Fabrication shops that weld small steel frames and brackets cannot find enough welders and want to hand over their repeat seams. They need a floor-standing arc welding robot arm that carries a MIG torch, wire feeder and wire spool, and can point the torch in any direction. It works two shifts a day indoors, among spatter, grinding dust and grease. It often reaches between clamps, so the torch cable must not catch on them.

The control cabinet stands apart and is not part of this job. It supplies 220 V three-phase motor power and 24 V. Wire, feeder and spool are live during welding.

| Item | Target or limit |
|---|---|
| Volume | 300 a year |
| Reach of the wrist centre | 1,454 mm forward, at least 1,500 mm high |
| Payload | 6 kg at the tool face, centred up to 150 mm ahead of it and 80 mm to one side |
| Swing of the whole arm | at least ±150°, at 150°/s |
| Turn of the torch about the tool axis | at least ±180°, at 600°/s |
| Repeatability at the wire | ±0.1 mm |
| Width, from the wrist centre back 350 mm | 230 mm at most |
| Floor space, with mounting and connectors | 600 x 450 mm at most |
| Mass, with feeder, torch and mounting | 250 kg at most |
| Sealing | IP54 |
| Safety | ISO 10218-1 |
| Welding current | 350 A at 60% duty |
| Works cost, without feeder and torch | 9,000 euros |

Given neighbours: torch shank 30 mm in diameter, torch cable 28 mm, welding supply cable 16 mm (70 mm² copper), feeder 288 x 147 x 200 mm and 5.3 kg, spool 300 mm, M16 anchors in a concrete floor.

**Design reasoning**

**1. What the stretched arm asks of its joints**

Any position and direction of the wire takes five axes. Turning the torch about the tool axis, to get its neck past clamps, takes a sixth. Close to the worst static case is the arm stretched level with 6 kg, centred 265 mm beyond the wrist centre (115 mm to the tool face plus 150). With estimated link masses, the shoulder J2 holds (28×0.29 + 26×0.70 + 9×0.43 + 10×1.05 + 4×1.30 + 6×1.55)×9.81 = 541 N m. These are the lower arm, elbow, feeder with bracket, forearm, wrist and payload.

| Axis | Needs | Motor and gearing | Rated / peak |
|---|---|---|---|
| J1 swing | 490 N m brings 72 kg m² to 169°/s in 0.43 s | 1.5 kW, 97.6:1 | 490 / 1,225 N m |
| J2 shoulder | 541 N m | 1.5 kW, 105:1 | 600 / 1,500 |
| J3 elbow | 131 N m | 850 W, 105:1 | 245 / 612 |
| J4 roll | 20 N m | 400 W, 80:1 | 70 / 210 |
| J5 bend | 19 N m | 150 W, 96:1 | 22 / 43 |
| J6 twist | 59 N × 0.08 m = 4.7 N m | 150 W, 34.9:1 | 14 / 28 |

Every motor has a brake to hold the pose without power. J2's must hold 541/105 = 5.2 N m, which its maker has yet to confirm.

**2. Links that add up to 1,454 mm**

The shoulder stands 170 mm ahead of J1 and 459 mm up. The lower arm is 614 mm long. The wrist centre lies 640 mm ahead of the elbow and 200 mm above it. Reach is 170 + 614 + √(640² + 200²) = 1,454 mm.

J3's motor and reducer sit at the elbow. Driving the elbow by a link from the shoulder would take 10.5 kg off it and save J2 about 63 N m. But J3 swings 235°, and a parallel link locks within 180°. The direct drive wins.

**3. A way for the torch cable**

A 28 mm cable outside the wrist would catch on clamps and wind up as the torch turns. I run it from the feeder, behind the elbow, straight through J4, between the forearm's cheeks and through J6. The clear bores are 50 and 44 mm.

- J4 needs a hollow gear. No housed unit with that bore fits the 150 mm barrel, so I use a bare strain wave set 135 mm across, and the elbow carries its bearings.
- The roll shaft runs in two angular contact bearings 90 mm apart. The overhung load of 68 N m puts under 1 kN on each, besides 1 kN of preload, against ratings of 14 and 21 kN.

**4. Two wrist motors in a slim forearm**

Each wrist motor is 133 mm long with its shaft. End to end they would be 266 mm wide, over the 230 limit. I lay them crosswise, 47 mm apart one behind the other, with a belt in each cheek. The forearm is 200 mm wide over its covers.

A J6 motor inside the wrist fails too. Between the cable bore's seat (radius 23) and the side of the 120 mm block there are 37 mm, and the motor is 40 square. In a corner of the block it would clear the bore, but at 133 mm long it would run into the ear that carries the wrist. So J6 is driven by a belt, a mitre pair and a 15:93 spur pair. This also saves a sixth reducer, which the cost aim favours.

Gear play is the price. An eccentric sleeve sets the spur mesh and a stop screw sets the mitre mesh. At worst, 0.07/37.2 + 0.02/(11.25×6.2) = 2.2 mrad. With the wire 57 mm off the axis, that is ±0.06 mm.

**5. Iron below the elbow, aluminium above**

- Base: grey iron. It is stiff, and its weight loads no motor.
- Turret and lower arm: ductile iron, because J2's stop blocks and lug take the hardest end-stop blows. The lower arm is hollow with 6.5 mm walls. J2's peak of 1,500 N m stresses its middle to about 20 MPa, and a stop blow (40 kN at 0.118 m) to about 63, against a yield above 200, so stiffness sets the section.
- Elbow, forearm, wrist body and covers: aluminium A356. Each kilogram at the elbow costs J2 0.70×9.81 = 6.9 N m. Its spare 59 N m would be gone after 8.6 kg, and iron is 2.7 times as dense.

All ten castings are sand cast. At 300 a year, steel moulds for ten shapes would work against the cost aim. The shapes therefore carry draft, and 3 mm of stock on most machined faces.

**6. Joints that carry torque by friction**

J1 to J3 use cycloidal reducers, whose own bearings carry the arm. A pilot centres each carrier, one diamond pin clocks it, and screws clamp it. At J2, twelve M10 screws at 27 kN each on a 102 mm circle hold 12×27,000×0.12×0.051 = 1,980 N m, above the 1,500 N m peak.

J1's reducer is hollow. Its motor stands beside the axis on a 32:96 gear pair, which leaves the middle free for cables.

**7. Cables that twist, loop and stay insulated**

- Through J1 the bundles lie loose in acetal sleeves, with at least 0.8 m between their grips. That is 167/0.8 = 209° a metre, against torsion cables rated for 360.
- The harness runs inside the lower arm and loops past J2 and J3. The wrist leads are coiled round the roll shaft.
- The 70 mm² welding cable carries 350×√0.6 = 271 A on average heating, or 3.9 A/mm². It is clipped outside the lower arm, where it can cool and be changed.
- Feeder, spool hub, torch and wire conduit fitting are insulated from the arm.

**8. Stops and floor**

J2 and J3 stop on polyurethane pads in front of cast blocks. J1 stops on a soft steel pin in a polyurethane sleeve.

The base has four M16 bolts on a 270 mm square. A J2 stop blow loads each by about 4,720/0.27/2 = 8.7 kN, and the floor anchors must be sized for it. A 400 mm floor plate spreads the anchors to 360 mm and carries two dowels, so a robot can be exchanged in place.

**Making**

- Turned: shafts, sleeves, guard tubes and liners. Steel where lip seals run, aluminium 7075 for the roll shaft, acetal where cables rub.
- Hobbed and case hardened: the J1 and J6 spur gears.
- Milled from 6061: wrist cap and torch holder.
- Laser cut, some bent: covers, motor plates, feeder and spool brackets. Gaskets are cut from 1 mm nitrile rubber and squeezed to 0.8.
- Bought: six motors in four types, five reducers, belts, mitre gears, bearings, seals, connectors, feeder and torch.

**Assembly**

1. Join base, J1 reducer and turret. Add the guard tube and the bundles.
2. Fit the J1 motor and the J2 drive, then hoist the lower arm onto J2.
3. Build the elbow on a bench, with the roll bearings shimmed, and bolt it on.
4. Add the forearm and wrist. Set both J6 meshes, then fit motors and belts.
5. Pull the harness, grease, and close the covers.
6. Fit the torch and the feeder. Bolt the robot to its floor plate, then add the spool holder.

**Service**

- Cheek covers open onto the wrist belts, and the rear cover onto the J4 belt.
- The encoder battery board comes out on its own cover.
- Gauge pins and keys restore each axis's zero.

**Check against the brief**

- Volume: the processes suit 300 a year.
- Two shifts a day: not shown. Gear, bearing, belt and cable life must be worked out.
- Torch direction: met within 130° of the forearm's line, by J5's bend and J4's roll. Beyond that, the arm must change its pose.
- Reach: met, 1,454 mm forward and 1,743 mm high.
- Payload: met statically at J3 to J6. To be tested at J2, which has less than a tenth in hand on estimated masses, before cables are counted. Weighed links and cables must be summed first; above 600 N m, J2 needs a larger drive.
- Swing: met, ±167° at 169°/s.
- Torch turn: met, ±210° at 743°/s. The torch cable's life is to be tested: with J4's ±190° added, it twists by up to 400° in about 0.9 m. If its maker allows less, the controller must limit J4 and J6 together.
- Repeatability: to be tested. J6's play alone may take ±0.06 mm, and no joint has an output encoder. The other joints' lost motion has to be added to it.
- Width: met, 200 mm.
- Floor space: met without the cabinet's mating plugs, about 524 x 400 mm. Plugs must be chosen that fit the 76 mm left, cable bends included.
- Mass: the budget is 206 kg. A sum over the pieces comes nearer 227 kg, an estimate to be weighed. Both are under 250, but extra mass in the moving links would eat J2's margin.
- IP54 and heating at 350 A: to be tested, once the welding cable's heating in the J1 tube is worked out.
- ISO 10218-1: missed. It asks for adequate means of lifting, and the two eyes alone are not. It also asks for provision for adjustable J1 stops, so the turret needs more seats for the pin. The rest of it is to be tested.
- Cost: not costed; quotes are needed before release. Sand castings, shared motor types and the J6 gear train serve it.

Trade-offs I accept:

- Bending J5 also turns J6, so the controller must correct for it.
- The J1 stop pin bends in a runaway and is then replaced.

Still open: J4 to J6 have no hard stops. Only the controller's limits keep their cables from being overtwisted. They need stops, or safety-rated limits in the buyer's cabinet.

Safe lifting is missed, and that I don't accept: the weight lies ahead of the two lifting eyes and above them, so the robot tips over on the hook if the compulsory third sling round the roll barrel is forgotten. Before release, the eyes must give way to a bolt-on lifting frame with its hook points above the weight and on both sides of it, and the lift must be tested. Still to be worked out are the arm's pose for the lift, where the frame bolts to the turret, how it passes the lower arm and the feeder, and its section and screws for some 200 kg. The model still has the two eyes and lacks the frame.

design.py (build123d, millimetres) builds the pieces and their assembly, and ends with product, the parts list, where each made piece names the folder of its shop programs. Its other words: bodies: what moves as one, the first standing still; joins: how the copies of a body hold; joints: a tree, each at 0 in the pose drawn; couples: gears, screws, belts and cables; cables: drawn only; order: each copy with the way it comes from, and how far; show: about six seconds of the product at work; stands: false if it is held, hung or bolted down; mounted: what a wall, door or bench holds; yearly: how many are made in a year; spec: the ratings, loads, sizes and flows of such a product; drives: what moves each axis; tools: tool points with their payload. Part 1 of 6:

FILE: design.py
"""Six-axis hollow-wrist arc welding robot: 1454 mm reach, 6 kg payload, with wire feeder, torch and spool holder."""

import math
from bisect import bisect
from collections import namedtuple
from dataclasses import dataclass
from functools import cache
from itertools import accumulate

from build123d import *


# The arm reaches toward -x; the motors face -y. Outlines square to X are drawn in (y, z), square to Y in (x, z), square to Z in (x, y).
# An outline's corners are (u, v, radius); a chain of circles is (centre u, centre v, radius), with a negative radius where it is hollow.

# ---------------------------------------------------------------- axes
SHOULDER_X, SHOULDER_Z = -170, 459  # J2
ARM_LENGTH = 614  # J2 to J3
ROLL_Z = 200  # J3 up to the line of J4
FOREARM_LENGTH = 640  # J3 to the wrist centre
FLANGE_Z = -115  # wrist centre to the tool face
WRIST_DOWN = 95

# ---------------------------------------------------------------- shop sizes
STOCK = 3  # on cast faces that are machined
DRAFT = 1.5
LEAD = 0.5  # lead-in chamfers
EDGE_BREAK = 0.3  # on the milled edges that a hand meets
PITCH = {3: 0.5, 4: 0.7, 5: 0.8, 6: 1, 8: 1.25, 10: 1.5, 12: 1.75, 16: 2}  # ISO 261, coarse
CLEARANCE = {3: 3.4, 4: 4.5, 5: 5.5, 6: 6.6, 8: 9, 10: 11, 12: 13.5, 16: 18}  # ISO 273, medium
CAP_HEAD = {3: (5.5, 2.5), 4: (7, 3), 5: (8.5, 4), 6: (10, 5), 8: (13, 6), 10: (16, 8), 12: (18, 10), 16: (24, 14)}  # ISO 4762: head, key
DRILL_POINT, JOBBER_POINT, CENTRE_HOLE = 140, 118, 2  # the angles of a carbide and a jobber drill, and the depth of a centre hole
GASKET, GASKET_GAP = 1, 0.8  # flat rubber under the cast covers: as cut, and as squeezed
PRESS, SNUG, RING_FIT, SLIDE = 0.1, 0.02, 0.01, 0.03  # on diameter: the interference of the seal land, of pins and of small bearing rings, and the play of a pilot
DIAMOND_LAND, DIAMOND_FLANK = 0.2, 30  # a diamond pin's lands as a share of its diameter, and the lean of its flats from the line through them
NIP = 0.2  # a crossed roller bearing's seats are this much shallower than its rings, so that the screws clamp the rings
ZERO_SLOT, ZERO_PIN = 6, 6  # at the zero of an axis a gauge key drops into the slots of its two links, or a gauge pin passes both their holes

# ---------------------------------------------------------------- bought drives
Servo = namedtuple("Servo", "frame corner flange pcd m pilot pilot_length shaft shaft_length key stator brake cap cap_d rotor")
SERVO_1500 = Servo(130, 20, 12, 145, 8, 110, 5, 22, 40, 6, 108, 145, 175, 120, 66)  # J1 and J2; stator, brake and cap end so far behind the flange face
SERVO_850 = Servo(130, 20, 12, 145, 8, 110, 5, 22, 40, 6, 74, 104, 130, 98, 66)  # J3
SERVO_400 = Servo(60, 7, 7, 70, 5, 50, 3, 14, 30, 5, 78, 112, 138, 56, 28)  # J4
SERVO_150 = Servo(40, 5, 5, 46, 4, 30, 2.5, 8, 23, 0, 62, 92, 110, 38, 18)  # J5 and J6, with a flat on the shaft

# Cycloidal reducers: the case's flange seats on z = 0, its pilot reaches back from there and the carrier's face lies in front.
Cycloidal = namedtuple("Cycloidal", "od flange pcd count m body back front carrier out_pcd out_count out_m dowel bore ratio")
REDUCER_J1 = Cycloidal(222, 22, 204, 12, 8, 182, 20, 66, 160, 124, 10, 10, 8, 66, 32.54)
REDUCER_J2 = Cycloidal(190, 18, 175, 16, 8, 158, 30, 34, 128, 102, 12, 10, 8, 30, 105)
REDUCER_J3 = Cycloidal(145, 16, 134, 16, 6, 122, 26, 41, 100, 78, 10, 8, 6, 30, 105)
# Strain wave reducers: the flange lies behind z = 0, the body passes forward through the housing.
# J5 has a housed unit. No housed unit with a bore for the torch cable fits the barrel, so J4 has a bare gear set of size 40, whose flange is its circular spline
# and whose body is its flexspline; the elbow carries its bearings.
StrainWave = namedtuple("StrainWave", "od flange pcd count m body length front output out_pcd out_count out_m bore input input_end ratio")
REDUCER_J4 = StrainWave(135, 13, 122, 12, 5, 101.6, 11, 14, 76, 66, 12, 4, 56, 70, 47, 50)
REDUCER_J5 = StrainWave(76, 5, 68, 8, 3, 60, 23, 27, 40, 23, 6, 4, 0, 8, 23, 80)
FLEXSPLINE_BOSS, FLEXSPLINE_BORE = 5, 58  # of the J4 set: the thickness and the bore of its boss
GENERATOR_SHOULDER, GENERATOR_NOSE = 23, 2.5  # its wave generator's shoulder lies so far behind z = 0, and its nose ends so far in front
INPUT_SLEEVE = 35  # of the J2 and J3 input gears, where the lip seal runs

# Gears: teeth, module, profile shift. Belts: HTD 3M, 9 wide; teeth of the motor's pulley, of the driven pulley and of the belt
Gear = namedtuple("Gear", "teeth module shift")
J1_PINION, J1_WHEEL = Gear(32, 1.5, 0), Gear(96, 1.5, 0)
J6_PINION, J6_WHEEL = Gear(15, 0.8, 0.25), Gear(93, 0.8, -0.25)
# At J6's rated 14 N m the mitre gears carry 240 N a tooth: 130 MPa at the root and 880 MPa on the flank; 260 and 1250 MPa at its peak.
MITRE_GEAR, MITRE_FACE, MITRE_HUB = Gear(18, 1.25, 0), 5.3, 16
BACKLASH = 0.05  # each spur gear is hobbed this much thin
# The J6 spur gears are lapped as a pair after hardening. Their play bears a quenched ring's whole runout of 0.06, which swings it from 0.03 to 0.07.
# With the mitre gears' play that makes 5.6 arcmin at the flange and 7.6 at most, or 0.06 mm either way at the wire.
J6_PLAY, MITRE_PLAY = 0.05, 0.02  # as set by the eccentric sleeve, and by its stop screw
Belt = namedtuple("Belt", "small large teeth")
J4_BELT, J5_BELT, J6_BELT = Belt(50, 80, 150), Belt(20, 24, 199), Belt(16, 90, 262)
BELT_PITCH, BELT_WIDTH, BELT_LAND, BELT_BACK, BELT_TOOTH = 3, 9, 0.38, 0.8, 1.15
PULLEY_FACE, PULLEY_FLANGE = 10, 1

# Bearings and lip seals: bore, outside, width
ROLL_BEARING, ROLL_SEAL, TAIL_BEARING = (105, 130, 13), (115, 135, 10), (80, 100, 10)
# These two are angular contact bearings, back to back. The shim is ground 0.04 thicker than the gap that is gauged, which preloads them with about 1 kN.
PRELOAD_SHIM, PRELOAD_SHIM_BLANK = 1.8, 2
TAIL_SEAL, NOSE_SEAL, GENERATOR_SEAL = (85, 100, 7), (60, 75, 5), (75, 90, 8)  # they shut the J4 gear set's grease in: at the front, round the bore and at the rear
GENERATOR_BEARING, CENTRE_BEARING = (REDUCER_J4.input, 90, 10), (70, 90, 10)
FORK_BEARING, BEVEL_BEARING, PINION_BEARING = (50, 65, 7), (8, 22, 7), (8, 22, 7)
BEVEL_SHIM, SEAL_LAND_BORE = (8, 14, 0.2), 109  # one shim places the bevel pinion, the other takes up the pinion shaft's end play; the roll seal runs on a hard ring
FLANGE_BEARING, FLANGE_SEAL, GEAR_SEAL, BEVEL_SEAL = (60, 90, 13), (65, 80, 8), (50, 58, 4), (8, 15, 3)
TUBE_SEAL, INPUT_SEAL = (60, 72, 8), (INPUT_SLEEVE, 52, 7)
O_RING_CORD, O_RING_GROOVE = 2, (1.6, 2.7)  # groove: depth, width
O_RING_LEAD, O_RING_LEAD_ANGLE = 2, 20  # ISO 3601-2: the length and slope of the cone that squeezes the J1 tube's O-ring on its way in

# Rubber-lined P-clips, DIN 3016. They close to 20 on the turret harness and on the welding cable's bend relief sleeves, which are 21 across
CLIP_BORE, CLIP_WIDTH, CLIP_T, CLIP_LINER, CLIP_RIM, CLIP_REACH = 20, 15, 1, 1.8, 1.2, 19
CLIP_WASHER, WELD_CABLE, BEND_RELIEF = (6.4, 12, 1.6), 16, 21

# ---------------------------------------------------------------- base
FLOOR_PLATE, FLOOR_PLATE_T, FLOOR_WINDOW, FLOOR_ANCHORS = 400, 24, 260, 360  # the plate that the robot stands on; all heights count from its faced top
FOOT_DOWEL_AT = (135, 100)  # and opposite
FOOT, FOOT_HEIGHT, ANCHOR_SQUARE = 320, 22, 270
DRUM_R, DRUM_TOP, DRUM_ROOM = 157, 168, 144
DECK_UNDER, DECK_SEAT, DECK_TOP = 64, 80, 84
BOX_NECK, BOX_FRONT, BOX_REAR, BOX_HALF, BOX_TOP, BOX_RIM = 100, 190, 285, 150, 150, 14
PLATE, PANEL_T = 3, 4  # cover plates, and the connector plate
TUBE_D, TUBE_BORE, TUBE_TOP, TUBE_FLANGE = TUBE_SEAL[0], 56, 204, (84, 4, 74)  # J1 guard tube; flange: outside, thickness, bolt circle
J1_LINER_BORE, J1_LINER_FLANGE = 53, 4  # the cables slide on this liner and touch no steel
# The J1 stop, inside the drum, is a soft steel pin in a polyurethane sleeve. A runaway (310 J) bends it about 25 degrees, with 25 kN on the base's rib
STOP_R, STOP_PIN, STOP_PIN_SEAT, STOP_RIB, BUFFER = 127, (20, 80), 30, (22, 130), (19.5, 28, 35)  # the rib's width and top
J1_DRAIN, DRAIN_OUTLET = (50, 0), (4, 42)  # in the deck, and on the connector plate
BASE_EARTH_AT, BASE_EARTH_X = (-112, 108), 212  # a boss in the rear box
BASE_CLAMP, BASE_CLAMP_X, BASE_CLAMP_Y, BASE_CLAMP_Z = (-86, 62), 102, (-26, -56, 36, 4), 28  # under the deck: its ends, and where the bundles pass
BUNDLES, CLAMP_FOOT = (22, 28, 17, 9), 7  # the clamps' bores for the turret harness, the arm harness, the welding cable and the grease hose
BASE_SEAL_X, BASE_SEAL_T, BASE_SEAL_SQUEEZE = 153, 8, 3.5  # a foam wall shuts the rear box against what falls through J1
BOTTOM_COVER, BOTTOM_COVER_T, BOTTOM_COVER_Z = (298, 312), 2, 9  # outside and bolt circle; it lies in a recess and carries the J1 loops
POWER_PLUG, SIGNAL_PLUG, HEAVY_PLUG = (-100, 75), (-45, 75), (34, 84)  # on the connector plate, and their cut-out
WELD_SOCKET, GAS_INLET = (4, 114), (4, 74)
BOARD_AT, BOARD, BOARD_HOLES, BOARD_PLUG_X, STANDOFF = (82, 75), (80, 90, 1.6), (70, 80), -30, 10  # encoder battery board
BATTERY_WINDOW, BATTERY_COVER, BATTERY_HOLES = (86, 96), (110, 120), (96, 106)  # the board comes out through the connector plate on a cover of its own
CELL_X, CELL_Y, CELL_HOLDER_HOLES = -20, 18, [(2.75, 6), (49.23, -6)]  # plus pins of the two Keystone 2460 AA holders, and their screws from there

# ---------------------------------------------------------------- turret
TURRET_PARTING, TURRET_WALL = 19, 8
TURRET_HUB, SKIRT_Z, FLOOR_UNDER, FLOOR_TOP, J1_MOTOR_Z = 146, 171, 194, 206, 211
J1_GEAR_Z, J1_GEAR_FACE = 172, 13
CENTRE_BOSS, CENTRE_BEARING_Z = (106, 188, 214), 186  # round the J1 tube: the boss with its ends
BUSH_BORE, BUSH_SEAT, BUSH_COLLAR, BUSH_TOP = 50, 60, 2, 218  # the bundles lie loose in this bush, which keeps them off the standing liner's rim
IN_TUBE = [(21, (-11.5, -6)), (26, (7, 8.5)), (16, (6, -13.5))]  # the sheathed turret harness, arm harness and welding cable, and where each lies in the tube
# z, front, rear, near side, far side, fullness (far, near)
BOWL = [(SKIRT_Z, -163, 163, -164, 164, (2.1, 2.1)), (205, -176, 165, -177, 163, (2.05, 2.4)), (245, -190, 164, -180, 152, (2, 2.55)),
        (290, -208, 160, -181, 127, (1.9, 2.7)),
        (335, -226, 152, -179, 84, (1.9, 2.7)), (385, -245, 140, -169, 44, (2, 2.6)), (455, -264, 118, -152, 38, (2, 2.6))]
RIM_Z = 316
# The rim ends blunt at the front, where a feather edge would not fill
RIM = [(-320, 120, 12), (210, 120, 12), (210, 234, 12), (142, 243, 45), (106, RIM_Z, 45), (-168, RIM_Z, 200), (-237, 398, 14), (-320, 398, 12)]
SHOULDER_R, PEDESTAL_NEAR, J2_SEAT_Y = 102, -8, 48
MOTOR_COLLAR = (180, -20)  # the raised rim round the J2 motor: its bore and its face
J2_MOTOR_Y = -22  # on a pad, so that its shaft ends short of the input gear's teeth
FRONT_WEB = [(PEDESTAL_NEAR + 2, (-240, 392), (-262, 452)), (-78, (-226, 378), (-231, 388))]  # it sweeps the bowl's wall up into the pedestal: y, foot, top
PEDESTAL = [(-174, 207, 10), (-54, 205, 8), (-72, 385, 26), (SHOULDER_X, SHOULDER_Z, SHOULDER_R)]
PEDESTAL_WINDOW = (-150, -72, 222, 292, 22)
SPOOL_PAD, SPOOL_PAD_Y = (-72, 66, 190, 293, 14), -185
OUTLET_BOX, OUTLET_Y, OUTLET_NOTCH = (-55, 85, 192, 278, 16), 212, (-30, 33, 166, 226, 20)
EYES = [((42, -187), 323, 45), ((62, 184), 286, 0)]  # lifting eyes, the tops of their bosses and their turn; the near one swings clear of the J1 motor
J1_STOP_Z, J1_GREASE, J2_GREASE, GREASE_M = 158, (62, 18), (SHOULDER_X + 76, SHOULDER_Z), 8  # the grease inlets lie on the motors' side
HARNESS_CLAMP, HARNESS_CLAMP_Y, HARNESS_Z, HARNESS_X = (-18, 62), 56, 266, (11, 35)  # its ends, and where the arm harness and the welding cable pass
TURRET_CLIP = ((-92, 330), 270)  # screw and turn of the clip that grips the turret harness on the pedestal
OUTLET_CLAMP_Y, OUTLET_X, SLEEVE_D = 190, (-10, 22), (34, 30)  # where the lower sleeve and the welding cable are gripped; the lower and the upper sleeve
J2_LUG, J2_LUG_ANGLE, J2_ZERO_R, J2_RANGE = ((99, 152), 32), 20, 106, (-155, 90)  # the lug's reach and width; angles run from z toward x
J2_ZERO_BLOCK = ((90, 112), 32)  # on the pedestal, beside the lug; the feeder's corner swings past it

# ---------------------------------------------------------------- lower arm, from J2
ARM_PARTING, ARM_WALL, ARM_TOP_R = 113, 6.5, 81
# z, front, rear, inner side, outer side
ARM = [(-SHOULDER_R, -100, 104, 80, 128), (20, -97, 106, 80, 129), (70, -70, 109, 82, 134), (146, -43, 111, 89, 152), (238, -30, 112, 97, 168), (338, -26, 107, 100, 171),
       (437, -33, 98, 97, 162), (511, -46, 91, 91, 146), (565, -66, 86, 87, 139), (600, -79, 83, 86, 138), (ARM_LENGTH + ARM_TOP_R, -80, 82, 86, 138)]
ARM_FULLNESS = (4, 5)  # outer, inner
ARM_RIB = [(96, 22, 62, 90, 120), (140, 24, 76, 81, 120), (238, 26, 74, 91, 120), (338, 32, 68, 103, 120)]  # it runs up the inner side from the J2 lug, and fades out
ARM_ROOM = (104, 536)
ARM_J2_Y, ARM_J3_Y, ARM_WEB = 76, 82, 16  # hub faces, and the web under the screws
ARM_DISH, ARM_WELL = (150, 114), (60, 5)  # for the screw heads; for the grease over each carrier, and its depth
DISH_RIB, DISH_RIB_Y = ((66, 80), 7), 123  # between the screws round the shoulder's dish: reach and width, and top
HATCH, HATCH_Y = (0, 82, 192, 406, 12), 176
HARNESS_PORTS, ARM_PORT_D, PORT_FLANGE = [((34, 146), 162), ((31, 452), 166)], 42, (58, 46)  # with the y of their seats; the elbows' flange and its screws
ARM_CLIPS = [((66, 206), 0), ((58, 392), 215)]  # screw and turn of the welding cable's clips; the upper one leans toward the loop
ARM_CLAMP = (40, 134, 300)  # where the harness is gripped inside
ARM_EARTH_AT, ARM_EARTH_Y = (51, 232), 162  # on a tongue under the hatch
J3_LUG, J3_LUG_ANGLE, J3_ZERO_R, J3_RANGE = ((76, 104), 28), 166, 92, (-85, 150)

# ---------------------------------------------------------------- elbow housing, from J3
ELBOW_NEAR, J3_MOTOR_Y, J3_SEAT_Y, ELBOW_REAR = -35, -27, 45, 79
J3_MOTOR_RECESS = (-70, 95, -95, 87, 18)  # it leaves a rim along the top of the hub
NECK = [(0, 0, 80), (72, -34, 10), (72, 34, 10), (58, 54, -9), (41, 88, 8), (-68, 112, -15), (-110, 165, 14), (-252, 148, 16)]
NECK_ROOM = [(-96, -8, 8), (-96, 100, 8), (-176, 114, 8), (-176, 150, 6), (-236, 150, 6), (-236, 118, 10)]
BARREL_D, BARREL_FRONT, CASE_FRONT, CASE_JOINT, CASE_REAR = 150, -274, -120, -88, -64
J4_SEAT_X, J3_GREASE, J3_GREASE_X = -138, (9, -48), 57
J4_GREASE, J4_PASSAGE, J4_PASSAGE_R = [(-118, 76), (-142, 86)], 4, 49.5  # x and radius of the plugs on top: in behind the gear set, out in front of it
CASE_FLOOR, CASE_WALL, CASE_LOBE = -110, 9, (-176, 55, 26)  # belt case; lobe: its end, half height and corner
BELT_COVER_RIM = 12  # thicker than the case's wall, to leave metal behind the seats of its screws
CHAMBER = (-240, -172, 136)  # harness chamber round the roll shaft
RIBS, RIB_TOP, RIB_HOLES = (-209, -138), 89, (-42, 42)
COLLAR, COLLAR_Y, DOME_Y = (-258, -112, 108, 270, 42), 112, 176
GLAND_AT, GLAND_BEND, GLAND_MOUTH = (-180, 176), 34, (50, 0, 39)  # the conduit elbow
GLAND_Y, GLAND_TURN = DOME_Y + 3, 45  # its pad on the dome; the hole there and the lower arm's ports pass the wrist connector's plug
PORT_AT, PORT_D, PORT_PLATE = (-126, 56), 44, 68
PORT_GLAND, GLAND_HOLES = 32, [(8, (5, -2.5)), (5, (-2, -6.5)), (6, (1, 6)), (5, (-6.5, 1))]  # its split insert grips each J3 and J4 lead singly
BREAK_PLUG, BREAK_PLUG_Y = (-191, 158), (80, 116)  # the wrist harness's connector under the dome, and its ends
ROLL_BORE, ROLL_FRONT, ROLL_SPIGOT, ROLL_FLANGE = 50, -263, 54, 4
WIRE_R, WIRE_SLOT, WIRE_ANGLES, GROMMET_T = 45, 11, (-15, -5, 5, 15), 5  # the arched way of the wrist leads passes their plugs
WRIST_LEADS = (6.5, 5)  # motor and brake, encoder
GUARD_D, GUARD_FLANGE = 54, 76
J4_ZERO_ANGLE = -135

# ---------------------------------------------------------------- forearm, from the wrist centre
FORK_ROOT, FORK_SEAT = 364, 352
FORK = [(0, 0, 60), (255, -215, -215), (345, 2, 19), (328, 58, 36), (250, -106, 200)]  # the edge of the cheek covers
FORK_CROWN = 8
CHEEK_IN, CHEEK_BOSS, CHEEK_FLOOR, CHEEK_Y, COVER_Y, CHEEK_RIM = 66, 62, 71, 86, 100, 9
COVER_RIM = 11  # of the cheek covers: thicker than the cheeks' rim, to leave metal behind the seats of their screws
COVER_CROWN = [(0, 0, 60), (252, -180, -194), (338, 30, 19), (326, 60, 34), (250, -106, 200)]  # it falls away toward the lower rear corner
SLOT, SLOT_EDGE = (60, 144), 8  # centre and half length of the ellipse between the cheeks, and the radius of its edge
# x, half width, bottom, top, fullness
CHIN = [(236, 60, 12, 50, 3.4), (277, 68, -15, 60, 3.2), (312, 73, -32, 68, 2.8), (338, 75, -54, 73, 2.3), (FORK_ROOT + STOCK, 75, -76, 75, 2)]
TUNNEL = [(130, 58, -70, 37, 3), (215, 54, -66, 37, 2.8), (275, 44, -48, 37, 2.3), (320, 38, -38, 37, 2), (FORK_SEAT - STOCK, 37.5, -37.5, 37, 2)]
MOTOR_ROOM, WRIST_MOTOR_Z = [(222, 41, 9), (353, 41, 9), (353, 90, 20), (222, 90, 9)], 62
PLUG_WINDOWS = [(299, 335, 46, 78, 6.5), (228, 264, 46, 78, 6.5)]  # in the near and the far cheek, to the plugs of the opposite motor
J5_ZERO_ANGLE, J6_ZERO_ANGLE = 15, -90  # off the line of the forearm, and round the tool's axis
COVER_SCREWS = [(-55.5, 0), (9.7, 57.4), (150, 77.3), (290, 89.5), (359.5, 35), (333, -9.4), (232, 3.3), (135, -20.4), (38, -47.1)]

# ---------------------------------------------------------------- wrist, from its centre, with the tool along -z
WRIST_HALF, WRIST_TOP, WRIST_JOINT, WRIST_END = 60, -54, -87, -97
EAR_R, EAR_IN, EAR_BORE = 42, 26, 32
FLANGE_BORE, TOOL_PCD = 44, 56  # the clear bore, inside the liner
LINER_SEAT, LINER_COLLAR = 46, (48, 2)  # the liner keeps the torch cable from chafing; a recess traps its collar
J6_GEAR_Z = (-64, -73)
TRUNNION_END, CROSS_PIN, BEVEL_KEY = 80.5, (3, 16), (3, 12, 1.8)  # DIN 6885 B: width, length, and the depth of its seat
PINION_BEARINGS_Z = (-26, -62)
# The pinion's bearings sit off centre in a sleeve. Two set screws on its flat rock it, which moves the pinion 0.1 either way, and then lock it
ECCENTRIC_D, ECCENTRICITY, ECCENTRIC_FLAT, ROCKER_X, ROCKER_Z = 26, 0.4, 10.5, 5.5, -42
# The sleeve stands on a stop screw in the cap, which bears the mitre thrust. It sets the mitre mesh from outside, with so much lift to spare, and a nut locks it
SLEEVE_STOP, SLEEVE_STOP_AT, SLEEVE_STOP_NUT, SLEEVE_LIFT = (4, 40), (0, 54), (7, 3.2), 0.3
WRIST_GREASE = [((38, 0), EAR_R), ((0, -68), WRIST_HALF)]  # from the rear, into the mitre gears' room and out of the spur gears'
GREASE_BYPASS, GREASE_BYPASS_AT = (6, 56), (-15, 33.5)  # it joins the two rooms beside the eccentric sleeve

# ---------------------------------------------------------------- torch and its holder, on the wrist's axis
HOLDER_RING, HOLDER_CLAMP, HOLDER_WEB = (68, -130), (48, -192, -223), (33, 49, 17)
TORCH_SHANK, NECK_BEND_Z, NECK_ANGLE, NECK_LENGTH = 30, -383, 22, 138

# ---------------------------------------------------------------- wire feeder and its bracket, from J3
FEEDER = (107, 395, -95, 52, 107, 307)  # x, y and z from and to
FEEDER_BEVEL, HINGE_X, LATCH = 30, (178, 322), (251, 152)
FOOT_RIBS, FOOT_POSTS = (160, 220, 280, 340), (124, 376)  # on the skirt of the feeder's foot
GUSSET_T, GUSSET_Y, GUSSET_TOP, GUSSET_TAB = 4, (-46, 46), 70, 36
GUSSET = [(ELBOW_REAR, -41), (100, -41), (250, 50), (250, GUSSET_TOP), (97, GUSSET_TOP), (97, 54), (ELBOW_REAR, 44)]
GUSSET_HOLES = [(132, 28, 44), (183, 41, 21)]
RAIL, RAIL_T = (82, 374, -84, 56, 103), 3  # x and y from and to, and its top

# ---------------------------------------------------------------- spool holder
SPOOL_AT, SPOOL_T, SPOOL_TOP, SPOOL_LIP = (203, 380), 6, 552, 105
SPOOL_ARM = [(-68, 194, 10), (110, 194, 10), (354, 507, 10), (354, SPOOL_TOP, 0), (249, SPOOL_TOP, 0), (249, 530, 10), (54, 292, 10), (-68, 292, 10)]
SHELL_D, SHELL_DEPTH, SHELL_T = 314, 52, 2
CONDUIT_AT = (305, -255)
# The wire is live back to the spool, so the conduit's fitting sits between two nylon shoulder washers and touches no steel
INSULATOR, INSULATOR_NECK, CONDUIT_FITTING = (16.2, 34, 3), (22, 2.8), (16, 20, 24)  # the fitting's thread, its length, and the height above it


# ================================================================ sketch and solid helpers
def point(axis, level, at=(0, 0)):
    u, v = at
    return Vector(*{"X": (level, u, v), "Y": (u, level, v), "Z": (u, v, level)}[axis[-1]])


def sign(way):
    return -1 if way[0] == "-" else 1


def seat(way, level, at=(0, 0), turn=0):
    """The place of a part whose own z points along way."""
    return Plane(point(way, level, at), x_dir=point(way, 0, (1, 0)), z_dir=point(way, sign(way))).location * Location((0, 0, 0), (0, 0, turn))


def polar(r, angle, at=(0, 0)):
    return (at[0] + r * math.cos(math.radians(angle)), at[1] + r * math.sin(math.radians(angle)))


def ring(pcd, count, at=(0, 0), start=None):
    """A bolt circle; its holes straddle the u axis unless start is given."""
    return [polar(pcd / 2, (180 / count if start is None else start) + 360 * k / count, at) for k in range(count)]


def grid(us, vs):
    return [(u, v) for u in us for v in vs]


def disc(d, at=(0, 0)):
    return [(*at, d / 2)]


def oblong(u0, u1, v0, v1, r):
    return [(u0 + r, v0 + r, r), (u1 - r, v0 + r, r), (u1 - r, v1 - r, r), (u0 + r, v1 - r, r)]


def square(side, r, at=(0, 0)):
    return rectangle((side, side), r, at)


def rectangle(size, r, at):
    return oblong(at[0] - size[0] / 2, at[0] + size[0] / 2, at[1] - size[1] / 2, at[1] + size[1] / 2, r)


def spoke(angle, at, along, across, r):
    """An oblong laid along the ray from at that leans by angle from the second axis toward the first."""
    c, s = polar(1, 90 - angle)
    return [(at[0] + u * c - v * s, at[1] + u * s + v * c, q) for u, v, q in oblong(*along, *sorted(across), r)]


def lug(angle, at, size):
    reach, width = size
    return spoke(angle, at, reach, (-width / 2, width / 2), 6)


def grown(circles, by):
    return [(u, v, r + by) for u, v, r in circles]


def cornered(corners):
    """The chain of circles of a counter-clockwise polygon with rounded corners."""
    circles = []
    for before, (u, v, r), after in zip(corners[-1:] + corners, corners, corners[1:] + corners[:1]):
        a, b = (Vector(p[0] - u, p[1] - v).normalized() for p in (before, after))
        centre = Vector(u, v) + (a + b).normalized() * (r / math.sin(math.radians(a.get_angle(b)) / 2))
        circles.append((centre.X, centre.Y, math.copysign(r, b.cross(a).Z)))
    return circles


def arcs(circles):
    """Start, middle and end of the arc that a chain takes round each of its circles; straight lines join them."""
    normals = [math.atan2(b[1] - a[1], b[0] - a[0]) - math.acos((a[2] - b[2]) / math.dist(a[:2], b[:2])) for a, b in zip(circles, circles[1:] + circles[:1])]
    found = []
    for (u, v, r), start, end in zip(circles, normals[-1:] + normals, normals):
        sweep = (end - start) % math.tau if r >= 0 else -((start - end) % math.tau)
        found.append([(u + r * math.cos(start + sweep * t), v + r * math.sin(start + sweep * t)) for t in (0, 0.5, 1)])
    return found


def outline(axis, level, circles):
    if len(circles) == 1:
        return Wire.make_circle(circles[0][2], Plane(point(axis, level, circles[0][:2]), x_dir=point(axis, 0, (1, 0)), z_dir=point(axis, 1)))
    bends, edges = [[point(axis, level, p) for p in arc] for arc in arcs(circles)], []
    for arc, following in zip(bends, bends[1:] + bends[:1]):
        if (arc[0] - arc[2]).length > 1e-6:
            edges.append(Edge.make_three_point_arc(*arc))
        edges.append(Edge.make_line(arc[2], following[0]))
    return Wire(edges)


def prism(axis, start, end, circles):
    return Solid.extrude(Face(outline(axis, start, circles)), point(axis, end - start))


def rod(axis, start, end, d, at=(0, 0)):
    return prism(axis, start, end, disc(d, at))


def block(x0, x1, y0, y1, z0, z1):
    return Solid.make_box(abs(x1 - x0), abs(y1 - y0), abs(z1 - z0), Plane((min(x0, x1), min(y0, y1), min(z0, z1))))


def turned(axis, profile, at=(0, 0)):
    """A revolve of (radius, level) corners."""
    corners = [point(axis, level, (at[0] + r, at[1])) for r, level in profile]
    return Solid.revolve(Face(Wire.make_polygon(corners)), 360, Axis(point(axis, 0, at), point(axis, 1)))


def drafted(axis, parting, ends, circles, edge=0, draft=DRAFT):
    """A cast boss: full size at the parting, leaning in toward one end or two, with rounded edges there."""
    ends = ends if isinstance(ends, tuple) else (ends,)
    levels = sorted((parting, *ends))
    boss = Solid.make_loft([outline(axis, t, grown(circles, -abs(t - parting) * math.tan(math.radians(draft)))) for t in levels], ruled=True)
    rims = [e for e in boss.edges() if any(all(abs((e @ t).dot(point(axis, 1)) - end) < 1e-4 for t in (0, 0.5, 1)) for end in ends)]
    return boss.fillet(edge, rims) if edge else boss


def blend(body, radius, mode=Mode.ADD):
    """Adds a body to the part being built, or cuts it out, with a fillet all along the seam."""
    before = solid()
    add(body, mode=mode)
    fillet([e for e in edges() if all(s.shell().distance_to(e @ t) < 1e-3 for s in (before, body) for t in (0.3, 0.7))], radius)


def section(x, y0, y1, z0, z1, n, mid, slope, parts=1):
    """A link's outline at x: y0 to y1 wide at the parting mid, z0 to z1 high; n is 2 for an ellipse, 6 for nearly square; each side has so many parts."""
    y, half, edges = (y0 + y1) / 2, (y1 - y0) / 2, []
    for high, power in zip((z1 - mid, z0 - mid), n):
        lean = min(slope * abs(high), 0.6 * half)
        turns = [k * math.pi / 400 for k in range(401)]
        rise = [abs(math.sin(t)) ** (2 / power) if 0 < k < 400 else 0 for k, t in enumerate(turns)]
        fine = [Vector(x, y + (half - lean * r) * math.copysign(abs(math.cos(t)) ** (2 / power), math.cos(t)), mid + high * r) for t, r in zip(turns, rise)]
        run = [0, *accumulate((b - a).length for a, b in zip(fine, fine[1:]))]
        spots = [(bisect(run, s := run[-1] * k / 12) - 1, s) for k in range(1, 12)]
        points = [fine[0], *(fine[i] + (fine[i + 1] - fine[i]) * ((s - run[i]) / (run[i + 1] - run[i])) for i, s in spots), fine[-1]]
        ways = [Vector(0, -lean, way * high).normalized() * (run[-1] / 12) for way in (1, -1)]
        side = Edge.make_spline(points, ways, parameters=list(range(13)), scale=False)
        edges += [side.trim(points[12 * k // parts], points[12 * (k + 1) // parts]) for k in range(parts)] if parts > 1 else [side]
    return Wire(edges)


def hub_end(row, depth):
    """Rows that close a link with a round hub of that radius."""
    x, y0, y1, z0, z1, n, mid = row
    y, rows = (y0 + y1) / 2, []
    for f in (0.12, 0.2, 0.3, 0.4, 0.5, 0.6, 0.7, 0.8, 0.87, 0.93, 0.97, 0.99, 1):
        fz = 1 - (1 - f) ** 4 * 1.3
        rows.append((x + depth * (1 - math.sqrt(1 - f * f)), y + (y0 - y) * f, y + (y1 - y) * f, mid + (z0 - mid) * fz, mid + (z1 - mid) * fz, n, mid))
    return rows


def even(rows):
    """Rows at even steps, on curves that pass through the given ones and never overshoot them."""
    flat = [(*r[:5], *r[5], r[6]) for r in rows]
    steps = [math.hypot(b[0] - a[0], max(abs(v - u) for u, v in zip(a[1:5], b[1:5]))) for a, b in zip(flat, flat[1:])]
    rates = [[(v - u) / h for u, v in zip(a, b)] for a, b, h in zip(flat, flat[1:], steps)]
    slopes = [rates[0], *([2 * p * q / (p + q) if p * q > 0 else 0 for p, q in zip(a, b)] for a, b in zip(rates, rates[1:])), rates[-1]]
    out, count = [], min(max(round(sum(steps) / 20), 10), 48)
    for i in range(count):
        s, k = i * sum(steps) / (count - 1), 0
        while k < len(steps) - 1 and s > steps[k]:
            s, k = s - steps[k], k + 1
        t, h = s / steps[k], steps[k]
        r = [(1 + 2 * t) * (1 - t) ** 2 * a + t * (1 - t) ** 2 * h * p + t * t * (3 - 2 * t) * b + t * t * (t - 1) * h * q
             for a, b, p, q in zip(flat[k], flat[k + 1], slopes[k], slopes[k + 1])]
        out.append((*r[:5], (r[5], r[6]), r[7]))
    return out


def inside(rows, wall):
    """The rows of the room inside a wall."""
    near = [(rows[max(k - 1, 0)], rows[min(k + 1, len(rows) - 1)]) for k in range(len(rows))]
    return [(r[0], *(r[i] + wall * math.hypot(1, (b[i] - a[i]) / (b[0] - a[0])) * (1 if i % 2 else -1) for i in range(1, 5)), *r[5:]) for r, (a, b) in zip(rows, near)]


def lofted(rows, plane, draft=DRAFT, parts=1):
    """A smooth link through rows (x, y0, y1, z0, z1, fullness, parting) in the plane's axes."""
    rows = even(rows)
    near = [(rows[max(k - 1, 0)], rows[min(k + 1, len(rows) - 1)]) for k in range(len(rows))]
    steep = [min(math.hypot(1, max(abs(b[1] - a[1]), abs(b[2] - a[2])) / (b[0] - a[0])), 4) for a, b in near]
    return Solid.make_loft([plane * section(*r, math.tan(math.radians(draft)) * s, parts) for r, s in zip(rows, steep)])


UPRIGHT = Plane((0, 0, 0), x_dir=(0, 0, 1), z_dir=(0, 1, 0))  # rows along z, parted square to y
LEVEL = Plane((0, 0, 0), x_dir=(1, 0, 0), z_dir=(0, -1, 0))  # rows along x, parted square to y


def pitch_r(gear):
    return gear.teeth * gear.module / 2


def tip_r(gear):
    return pitch_r(gear) + gear.module * (1 + gear.shift)


def flank(gear, thin=BACKLASH):
    """(radius, half angle) of a 20 degree involute tooth, from root to tip."""
    alpha, r = math.radians(20), pitch_r(gear)
    base, root = r * math.cos(alpha), r - gear.module * (1.25 - gear.shift)
    half = (math.pi / 2 + 2 * gear.shift * math.tan(alpha) - thin / gear.module) / gear.teeth + math.tan(alpha) - alpha
    start = max(base, root)
    radii = [start, (start + tip_r(gear)) / 2, tip_r(gear)]
    involute = [(q, half - math.tan(math.acos(base / q)) + math.acos(base / q)) for q in radii]
    return [(root, half)] * (base > root) + involute


def toothed(teeth, side, level):
    """The outline of a wheel from one tooth's side; the first tooth points along x."""
    edges = []
    for k in range(teeth):
        rise, fall, following = ([Vector(r * math.cos(n * math.tau / teeth + way * a), r * math.sin(n * math.tau / teeth + way * a), level) for r, a in side]
                                 for n, way in ((k, -1), (k, 1), (k + 1, -1)))
        foot = [Edge.make_line(p[0], p[1]) for p in (rise, fall) if len(side) > 3]
        edges += [*foot, Edge.make_three_point_arc(*rise[-3:]), Edge.make_line(rise[-1], fall[-1]), Edge.make_three_point_arc(*fall[-3:]),
                  Edge.make_line(fall[0], following[0])]
    return Wire(edges)


def hob(gear, start, end):
    """Cuts the tooth gaps of a spur gear into the part being built."""
    add(Solid.extrude(Face(outline("Z", start, disc(2 * tip_r(gear) + 2)), [toothed(gear.teeth, flank(gear), start)]), (0, 0, end - start)), mode=Mode.SUBTRACT)


def belt_r(teeth):
    return teeth * BELT_PITCH / math.tau


def centres(belt):
    """The distance between a belt's pulleys."""
    r1, r2, c = belt_r(belt.small), belt_r(belt.large), belt.teeth * BELT_PITCH / 2
    for _ in range(20):
        a = math.asin((r2 - r1) / c)
        c = (belt.teeth * BELT_PITCH - r1 * (math.pi - 2 * a) - r2 * (math.pi + 2 * a)) / (2 * math.cos(a))
    return c


def folded(axis, start, end, line, t, radius):
    """Bent sheet, start to end along the axis: its outer face follows the line, with the metal to the left and that inner radius."""
    corners = [Vector(*p) for p in line]
    normals = [Vector(a.Y - b.Y, b.X - a.X).normalized() for a, b in zip(corners, corners[1:])]
    back = [p + (m + n) * (t / (1 + m.dot(n))) for p, m, n in zip(corners, normals[:1] + normals, normals + normals[-1:])]
    left = [m.cross(n).Z > 0 for m, n in zip(normals, normals[1:])]
    outer, inner = [0, *(radius + t * k for k in left), 0], [0, *(radius + t * (not k) for k in left), 0]
    return prism(axis, start, end, cornered([(p.X, p.Y, r) for p, r in [*zip(corners, outer), *zip(back[::-1], inner[::-1])]]))


# ================================================================ machined features
# way is the side from which the tool comes, level the coordinate of the face that it meets, and depths go in from there.
@dataclass
class Facing:
    """A flat at level, cut down through so much stock. Where it is open, the cutter may run past the outline."""
    name: str
    way: str
    level: float
    circles: list
    stock: float = STOCK
    open: bool = True

    def cutters(self):
        return [prism(self.way, self.level, self.level + sign(self.way) * (self.stock + 1), self.circles)]


@dataclass
class Pocket:
    name: str
    way: str
    level: float
    depth: float
    circles: list

    def cutters(self):
        return [prism(self.way, self.level + sign(self.way), self.level - sign(self.way) * self.depth, self.circles)]


@dataclass
class Bore:
    """A round seat (H7 where it is a fit) with its lead-in; cored is the size of the hole that is there before."""
    name: str
    way: str
    level: float
    depth: float
    d: float
    at: tuple = (0, 0)
    cored: float = 0
    fit: bool = True

    def cutters(self):
        r, s, lead = self.d / 2, sign(self.way), LEAD * self.fit
        mouth = [(r + lead, self.level), (r, self.level - s * lead)] if lead else []
        return [turned(self.way, [(0, self.level + s), (r + lead, self.level + s), *mouth, (r, self.level - s * self.depth), (0, self.level - s * self.depth)], self.at)]


@dataclass
class LeadIn:
    """A shallow cone at the mouth of a bore of diameter d; its flank leans by angle from the axis."""
    name: str
    way: str
    level: float
    depth: float
    d: float
    angle: float

    def radius(self, below):
        return self.d / 2 + (self.depth - below) * math.tan(math.radians(self.angle))

    def cutters(self):
        top, bottom = self.level + sign(self.way), self.level - sign(self.way) * self.depth
        return [turned(self.way, [(0, top), (self.radius(-1), top), (self.radius(self.depth), bottom), (0, bottom)])]


@dataclass
class Spigot:
    """A round land left standing, with all else inside the outline cut down by depth."""
    name: str
    way: str
    level: float
    depth: float
    d: float
    circles: list

    def cutters(self):
        r, s = self.d / 2, sign(self.way)
        land = turned(self.way, [(0, self.level), (r - LEAD, self.level), (r, self.level - s * LEAD), (r, self.level - s * (self.depth + 1)),
                                 (0, self.level - s * (self.depth + 1))])
        return [prism(self.way, self.level + s, self.level - s * self.depth, self.circles).cut(land)]


@dataclass
class BackFacing:
    """A seat on the far side of a wall, cut through the bore in it."""
    name: str
    way: str
    level: float
    d: float
    bore: float
    at: tuple = (0, 0)

    def cutters(self):
        return [rod(self.way, self.level, self.level - sign(self.way) * (STOCK + 1), self.d, self.at)]


@dataclass
class Holes:
    """Drilled, tapped or reamed holes, depth at full size; a counterbore is (diameter, depth)."""
    name: str
    way: str
    level: float
    points: list
    d: float
    depth: float
    kind: str = "drill"
    through: bool = False
    counterbore: tuple = ()
    tip: float = DRILL_POINT

    @property
    def drill(self):
        return round({"drill": self.d, "ream": self.d - 0.2, "tap": self.d - PITCH.get(self.d, 0)}[self.kind] + 0.001, 1)

    @property
    def drilled(self):
        """Depth of the drill's full diameter."""
        return self.depth + (0.5 if self.through else {"drill": 0, "ream": 1, "tap": 2 * PITCH.get(self.d, 0)}[self.kind])

    def cutters(self):
        r, core = self.d / 2, self.drill / 2
        steps = [(self.counterbore[0] / 2, -1), (self.counterbore[0] / 2, self.counterbore[1]), (r, self.counterbore[1])] if self.counterbore else [(r, -1)]
        if self.through:
            steps += [(r, self.drilled), (0, self.drilled)]
        else:
            steps += [(r, self.depth), *[(core, self.depth), (core, self.drilled)] * (core < r), (0, self.drilled + core / math.tan(math.radians(self.tip / 2)))]
        return [turned(self.way, [(q, self.level - sign(self.way) * t) for q, t in [(0, -1), *steps]], p) for p in self.points]


def machine(cuts):
    """Takes these features out of the part being built, in their order."""
    for cut in cuts:
        add(cut.cutters(), mode=Mode.SUBTRACT, clean=False)


@dataclass
class Screws:
    """A set of ISO 4762 cap screws whose heads lie at level and face along way."""
    m: int
    length: int
    way: str
    level: float
    points: list

    def under(self, face):
        return sign(self.way) * (self.level - face)

    def tapped(self, name, face, through=0):
        """Their threads in a face: two pitches deeper than the screws reach, or through a wall so thick."""
        return Holes(name, self.way, face, self.points, self.m, through or round(self.length - self.under(face) + 2 * PITCH[self.m], 1), "tap", bool(through))

    def clear(self, name, face, top=None):
        """Their clearance holes down to a face, counterbored from top if that is given."""
        sunk = () if top is None else ({3: 6, 4: 8, 5: 10, 6: 11, 8: 15, 10: 18}[self.m], -self.under(top))
        return Holes(name, self.way, self.level if top is None else top, self.points, CLEARANCE[self.m], self.under(face) + (sunk[1] if sunk else 0), through=True,
                     counterbore=sunk)

    def scallops(self, name, top, circles):
        """Seats for their heads, cut down from top and open toward the edge of an outline."""
        edge, r, seats = outline("Z", 0, circles), CAP_HEAD[self.m][0] / 2 + 0.8, []
        for p in self.points:
            out = Vector(p) + (edge.closest_points(Vertex(*p, 0))[0] - Vector(p)).normalized() * 10
            seats.append(Pocket(name, self.way, top, -self.under(top), [(*p, r), (out.X, out.Y, r)]))
        return seats

    def on(self, frame):
        return [frame * seat(self.way, self.level, p) * make_cap_screw(self.m, self.length) for p in self.points]


@dataclass
class Dowels:
    """ISO 2338 pins, pressed into a face that looks along way, and standing out of it by reach.
    Where a pilot or another pin at centre already places the piece, they are diamond pins, relieved toward it, and only clock the piece."""
    d: int
    length: int
    way: str
    face: float
    reach: float
    points: list
    centre: tuple = ()

    def seats(self, name):
        return Holes(name, self.way, self.face, self.points, self.d - SNUG, self.length - self.reach, "ream")

    def holes(self, name, play=0):
        """In the piece that is laid over them."""
        return Holes(name, ("-" if sign(self.way) > 0 else "+") + self.way[1], self.face, self.points, self.d + play, self.reach + 1, "ream")

    def on(self, frame):
        pin = make_diamond_pin(self.d, self.length, self.reach) if self.centre else make_ring(0, self.d, self.length)
        toward = lambda p: point(self.way, 0, self.centre) - point(self.way, 0, p) if self.centre else point(self.way, 0, (1, 0))
        return [frame * Plane(point(self.way, self.face, p), x_dir=toward(p), z_dir=point(self.way, sign(self.way))).location * Pos(0, 0, self.reach - self.length) * pin
                for p in self.points]


OVERRUN, PAD_HEIGHT = 2, 26  # degrees from the end of a range to its stop
PAD_PLATE, PAD_TAB, PAD_TAB_SEAT, PAD_SCREW_BACK = 3, 12, 18, 9  # the back plate's thickness; its tab's width and height; from the plate to the screw


@dataclass(frozen=True)
class Stops:
    """The two end stops of a lug that swings about y: cast blocks, each behind a polyurethane pad that lies on a milled shelf.
    A pad is bonded to a steel plate, whose tab is screwed into a slot in the block, so that no steel stands in the lug's way."""
    at: tuple
    swing: tuple
    lug: float
    reach: tuple
    pad: float
    block: float
    shelf: float

    def ends(self):
        return [(angle - side * OVERRUN, side) for angle, side in zip(self.swing, (1, -1))]

    def outlines(self, start, end, wider, r):
        """Between two distances from the lug's flank, where it touches each pad."""
        reach = (self.reach[0] - wider, self.reach[1] + wider)
        return [spoke(angle, self.at, reach, [side * (self.lug / 2 + t) for t in (start, end)], r) for angle, side in self.ends()]

    def behind(self, distance):
        """On the middle line of each pad, so far from the lug's flank."""
        return [polar(side * (self.lug / 2 + distance), 180 - angle, polar(sum(self.reach) / 2, 90 - angle, self.at)) for angle, side in self.ends()]

    @property
    def back(self):
        return self.pad + PAD_PLATE

    @property
    def screws(self):
        return Screws(5, 12, "+Y", self.shelf + PAD_TAB_SEAT + PAD_PLATE, self.behind(self.back + PAD_SCREW_BACK))

    def bosses(self, parting):
        blocks, shelves = self.outlines(self.back - STOCK, self.back + self.block, 1, 6), self.outlines(self.pad / 4, self.back + self.block / 2, 0, 6)
        return [drafted("Y", parting, self.shelf + top, b, edge=edge) for group, top, edge in ((blocks, PAD_HEIGHT + 1, 3), (shelves, STOCK, 0)) for b in group]

    def cuts(self, name):
        seats = [Pocket(name, "+Y", self.shelf + PAD_HEIGHT + 1, PAD_HEIGHT + 1, pad) for pad in self.outlines(-2, self.back, 7, 6.5)]
        slots = [Pocket(f"{name}, slot for the tab", "+Y", self.shelf + PAD_HEIGHT + 1, PAD_HEIGHT + 1 - PAD_TAB_SEAT, [(*p, PAD_TAB / 2 + 1) for p in ends])
                 for ends in zip(self.behind(self.pad), self.screws.points)]
        return [*seats, *slots, self.screws.tapped(name, self.shelf + PAD_TAB_SEAT)]

    def places(self, frame):
        """On each shelf, at the foot of its block; y points into the block."""
        return [frame * seat("+Y", self.shelf, p, angle + 90 * side) for p, (angle, side) in zip(self.behind(self.back), self.ends())]


def zero_slot(name, way, level, depth, angle, start, end, at=(0, 0)):
    return Pocket(f"Zero slot of {name}", way, level, depth, [(*polar(r, angle, at), ZERO_SLOT / 2) for r in (start + ZERO_SLOT / 2, end - ZERO_SLOT / 2)])


def grease_port(name, way, level, at, length, sunk, d=6.8):
    """A spot face sunk so far below level, the plug's thread under it, and a passage of that length and diameter."""
    face = level - sign(way) * sunk
    return [Holes(name, way, level, [at], GREASE_M, sunk + 10, "tap", counterbore=(15, sunk)),
            Holes(name, way, face, [at], d, length)]


def earth_thread(screws, face):
    """Its spot face is masked for painting, and stays bare."""
    return Holes("Earth screw", screws.way, face + STOCK, screws.points, screws.m, screws.length + STOCK, "tap", counterbore=(24, STOCK))


# ================================================================ where the links and drives lie
GROUND = Pos(0, 0, FLOOR_PLATE_T)

AT_ARM = GROUND * Pos(SHOULDER_X, 0, SHOULDER_Z)
AT_ELBOW = AT_ARM * Pos(0, 0, ARM_LENGTH)
AT_FORK = AT_ELBOW * Pos(-FOREARM_LENGTH, 0, ROLL_Z)
AT_WRIST = AT_FORK * Rot(0, 90 - WRIST_DOWN, 0)

SHOULDER, ELBOW, ROLL = (SHOULDER_X, SHOULDER_Z), (0, ARM_LENGTH), (0, ROLL_Z)
J1_MOTOR = (0, -pitch_r(J1_PINION) - pitch_r(J1_WHEEL))
J4_MOTOR = (-centres(J4_BELT), ROLL_Z)
J5_MOTOR, J6_MOTOR = ((math.sqrt(centres(belt) ** 2 - WRIST_MOTOR_Z ** 2), WRIST_MOTOR_Z) for belt in (J5_BELT, J6_BELT))
J6_CLOSING = round((2 * BACKLASH - J6_PLAY) / (2 * math.tan(math.radians(20))), 2)  # the eccentric sleeve brings the pinion this much nearer
J6_SHAFT = (0, pitch_r(J6_PINION) + pitch_r(J6_WHEEL) - J6_CLOSING)
ECCENTRIC_AT = (ECCENTRICITY, J6_SHAFT[1])
ROCKERS = [(ECCENTRICITY + x, ROCKER_Z) for x in (-ROCKER_X, ROCKER_X)]
J2_FACE, J3_FACE = J2_SEAT_Y + REDUCER_J2.front, J3_SEAT_Y + REDUCER_J3.front
J4_FACE, J5_FACE = J4_SEAT_X - REDUCER_J4.front, -CHEEK_FLOOR + REDUCER_J5.front
J4_PLATE_T, WRIST_PLATE_T, RETAINER_T = 6, 5, 2
COVER_JOINT, BELT_COVER_JOINT, DOME_JOINT = (face + GASKET_GAP for face in (CHEEK_Y, CASE_JOINT, COLLAR_Y))
PANEL_BACK, HATCH_BACK, PORT_SEAT = BOX_REAR + GASKET_GAP, HATCH_Y + GASKET_GAP, ELBOW_NEAR - 2
PANEL_FACE, HATCH_FACE = PANEL_BACK + PANEL_T, HATCH_BACK + PLATE
BATTERY_BACK = PANEL_FACE + GASKET_GAP
TUBE_SEAL_Z, TUBE_MOUTH = CENTRE_BEARING_Z + CENTRE_BEARING[2] + 1, DECK_UNDER - TUBE_FLANGE[1] - J1_LINER_FLANGE
BUSH_Z, TUBE_RING = TUBE_SEAL_Z + TUBE_SEAL[2], TUBE_D + 2 * O_RING_GROOVE[0]
END_RING_T, END_RING_SPIGOT, INPUT_FLANGE_T, CARRIER_FLOOR = 6, 3, 14, 2
J4_BELT_X, WRIST_BELT_Y = J4_SEAT_X + REDUCER_J4.input_end + 6, 87.5
FORK_BOSS = FOREARM_LENGTH + ROLL_FRONT
BEARING_REAR, TAIL_BEARING_X = ROLL_FRONT + ROLL_FLANGE + ROLL_BEARING[2], J4_FACE - END_RING_T
ROLL_SEAL_X, TAIL_SEAL_X = BARREL_FRONT + ROLL_SEAL[2], TAIL_BEARING_X + 1 + TAIL_SEAL[2]  # their rear faces
GEAR_JOINT, BEARING_TOP = WRIST_JOINT + 3, WRIST_JOINT + FLANGE_BEARING[2]
RAIL_FLOOR = GUSSET_TOP + RAIL_T
SPOOL_FACE = SPOOL_PAD_Y - SPOOL_T
MITRE_BACK = -PINION_BEARINGS_Z[0] - PINION_BEARING[2] - BEVEL_SHIM[2]  # from the apex to the back of a mitre gear's hub
MITRE_PIN, MITRE_NOSE = MITRE_BACK - 3.2, 8.5  # and to its cross pin, and to its shaft's end

# At full speed the arm brings about 200 J to a J2 pad and 80 J to a J3 pad. That squeezes them by 60%, with 40 and 18 kN, or 110 MPa in the blocks.
J2_STOPS = Stops(SHOULDER, tuple(J2_LUG_ANGLE + end for end in J2_RANGE), J2_LUG[1], (100, 136), 30, 30, J2_SEAT_Y)
J3_STOPS = Stops((0, 0), tuple(J3_LUG_ANGLE - end for end in J3_RANGE[::-1]), J3_LUG[1], (78, 102), 20, 24, J3_SEAT_Y)
J2_LUG_Y, J3_LUG_Y = J2_SEAT_Y + 4, J3_SEAT_Y + 4
J1_STOP = (-STOP_R, 0)
WIRE_ENDS = [(*polar(WIRE_R, 90 + a), WIRE_SLOT / 2) for a in (WIRE_ANGLES[0], WIRE_ANGLES[-1])]
WIRE_WAY = [WIRE_ENDS[0], (0, -0.2, WIRE_R + WIRE_SLOT / 2 + 0.1), WIRE_ENDS[1], (0, -0.2, WIRE_SLOT / 2 - WIRE_R - 0.1)]  # in the forearm's frame

CASE = [(0, ROLL_Z, BARREL_D / 2 + 2), *((CASE_LOBE[0] + CASE_LOBE[2], ROLL_Z + side * (CASE_LOBE[1] - CASE_LOBE[2]), CASE_LOBE[2]) for side in (1, -1))]
CASE_MID = BARREL_D / 2 + 2 - CASE_WALL / 2

# ---------------------------------------------------------------- screws, in the frame of the link that they belong to
# All but the anchors and earth screws go in with medium thread locker, which also seals the tapped holes that run through a wall.
ANCHORS = Screws(16, 45, "+Z", FOOT_HEIGHT + 3, grid(*[(-ANCHOR_SQUARE / 2, ANCHOR_SQUARE / 2)] * 2))
J1_CARRIER_SCREWS = Screws(10, 30, "-Z", DECK_UNDER, ring(REDUCER_J1.out_pcd, REDUCER_J1.out_count))
J1_CASE_SCREWS = Screws(8, 35, "-Z", TURRET_HUB - REDUCER_J1.flange, ring(REDUCER_J1.pcd, REDUCER_J1.count))
TUBE_SCREWS = Screws(4, 16, "-Z", TUBE_MOUTH, ring(TUBE_FLANGE[2], 4))
BASE_CLAMP_SCREWS = Screws(6, 16, "-Z", DECK_UNDER - CLAMP_FOOT, [(BASE_CLAMP_X, y) for y in (BASE_CLAMP[0] + 6, BASE_CLAMP[1] - 6)])
BOTTOM_SCREWS = Screws(4, 10, "-Z", BOTTOM_COVER_Z - BOTTOM_COVER_T, ring(BOTTOM_COVER[1], 4))
J1_GEAR_SCREWS = Screws(5, 16, "+Z", J1_GEAR_Z + J1_GEAR_FACE - 5, ring(84, 6))
J1_MOTOR_SCREWS = Screws(8, 20, "+Z", J1_MOTOR_Z + SERVO_1500.flange, ring(SERVO_1500.pcd, 4, J1_MOTOR))
PANEL_SCREWS = Screws(5, 12, "+X", PANEL_FACE, grid((-BOX_HALF + 9, -47, 47, BOX_HALF - 9), (9, BOX_TOP - 9)))
PLUG_SCREWS = Screws(4, 10, "+X", PANEL_FACE + 5, [(u + du, v + dv) for u, v in (POWER_PLUG, SIGNAL_PLUG) for du, dv in grid((-16, 16), (-51.5, 51.5))])
TERMINAL_T, LOCK_WASHER = 0.8, (5.3, 10, 0.6)
BASE_EARTH_SCREWS = Screws(5, 10, "+X", BASE_EARTH_X + LOCK_WASHER[2] + TERMINAL_T, [BASE_EARTH_AT])
BOARD_SCREWS = Screws(3, 6, "-X", BATTERY_BACK - STANDOFF - BOARD[2], grid(*[(c - s / 2, c + s / 2) for c, s in zip(BOARD_AT, BOARD_HOLES)]))
BATTERY_SCREWS = Screws(4, 10, "+X", BATTERY_BACK + PANEL_T, grid(*[(c - s / 2, c + s / 2) for c, s in zip(BOARD_AT, BATTERY_HOLES)]))
J2_CASE_SCREWS = Screws(8, 30, "+Y", J2_SEAT_Y + REDUCER_J2.flange, ring(REDUCER_J2.pcd, REDUCER_J2.count, SHOULDER))
J2_MOTOR_SCREWS = Screws(8, 25, "-Y", J2_MOTOR_Y - SERVO_1500.flange, ring(SERVO_1500.pcd, 4, SHOULDER))
HARNESS_SCREWS = Screws(6, 16, "+Z", J1_MOTOR_Z + CLAMP_FOOT, [(x, HARNESS_CLAMP_Y) for x in (HARNESS_CLAMP[0] + 6, HARNESS_CLAMP[1] - 6)])
TURRET_CLAMP_SCREWS = Screws(6, 16, "-Y", PEDESTAL_NEAR - 2 * CLIP_T - CLIP_WASHER[2], [TURRET_CLIP[0]])
OUTLET_TOP, OUTLET_CLAMP = OUTLET_BOX[3] - 1, oblong(OUTLET_NOTCH[0] - 12, OUTLET_NOTCH[1] + 12, OUTLET_NOTCH[2] - 3, OUTLET_Y - 1, 4)
OUTLET_CLAMP_SCREWS = Screws(4, 12, "+Z", OUTLET_TOP + 5, grid((OUTLET_NOTCH[0] - 7, OUTLET_NOTCH[1] + 7), (OUTLET_CLAMP_Y - 20, OUTLET_CLAMP_Y + 14)))
OUTLET_SCREWS = Screws(5, 12, "+Y", OUTLET_Y + PLATE, grid((OUTLET_BOX[0] + 11, OUTLET_BOX[1] - 11), (OUTLET_BOX[2] + 11, OUTLET_BOX[3] - 11)))
SPOOL_SCREWS = Screws(8, 16, "-Y", SPOOL_FACE, grid((-50, 46), (212, 274)))
SPINDLE_SCREWS = Screws(8, 20, "+Y", SPOOL_PAD_Y, ring(56, 3, SPOOL_AT, 50))
J2_CARRIER_SCREWS = Screws(10, 30, "+Y", J2_FACE + ARM_WEB, ring(REDUCER_J2.out_pcd, REDUCER_J2.out_count))
J3_CARRIER_SCREWS = Screws(8, 30, "+Y", J3_FACE + ARM_WEB, ring(REDUCER_J3.out_pcd, REDUCER_J3.out_count, ELBOW))
HATCH_SCREWS = Screws(5, 12, "+Y", HATCH_FACE, grid((HATCH[0] + 9, HATCH[1] - 9), (HATCH[2] + 42, HATCH[3] - 42)))
CLAMP_SCREWS = Screws(6, 16, "+Y", HATCH_FACE + 2 * CLIP_T + CLIP_WASHER[2], [at for at, _ in ARM_CLIPS])
ARM_CLAMP_SCREWS = Screws(5, 10, "+Y", HATCH_FACE, grid([ARM_CLAMP[0] - 12], (ARM_CLAMP[2] - 10, ARM_CLAMP[2] + 10)))
ARM_EARTH_SCREWS = Screws(5, 10, "+Y", ARM_EARTH_Y + LOCK_WASHER[2] + TERMINAL_T, [ARM_EARTH_AT])
PORT_TURNS = (125, -90)  # of the two conduit elbows' mouths, from x
LOWER_PORT_SCREWS, UPPER_PORT_SCREWS, GLAND_SCREWS = (
    Screws(4, 12, "+Y", face + GLAND_MOUTH[2] - GLAND_BEND, ring(2 * PORT_FLANGE[1] / math.sqrt(2), 4, at, 45 - turn))
    for (at, face), turn in zip([*HARNESS_PORTS, (GLAND_AT, GLAND_Y)], [*PORT_TURNS, GLAND_TURN]))
J2_DRAW_SCREWS = Screws(6, 40, "+Y", J2_SEAT_Y - REDUCER_J2.back + 26, [SHOULDER])  # they draw the input gears onto the motor shafts
J3_DRAW_SCREWS = Screws(6, 40, "+Y", J3_SEAT_Y - REDUCER_J3.back + 26, [(0, 0)])
J3_CASE_SCREWS = Screws(6, 30, "+Y", J3_SEAT_Y + REDUCER_J3.flange, ring(REDUCER_J3.pcd, REDUCER_J3.count))
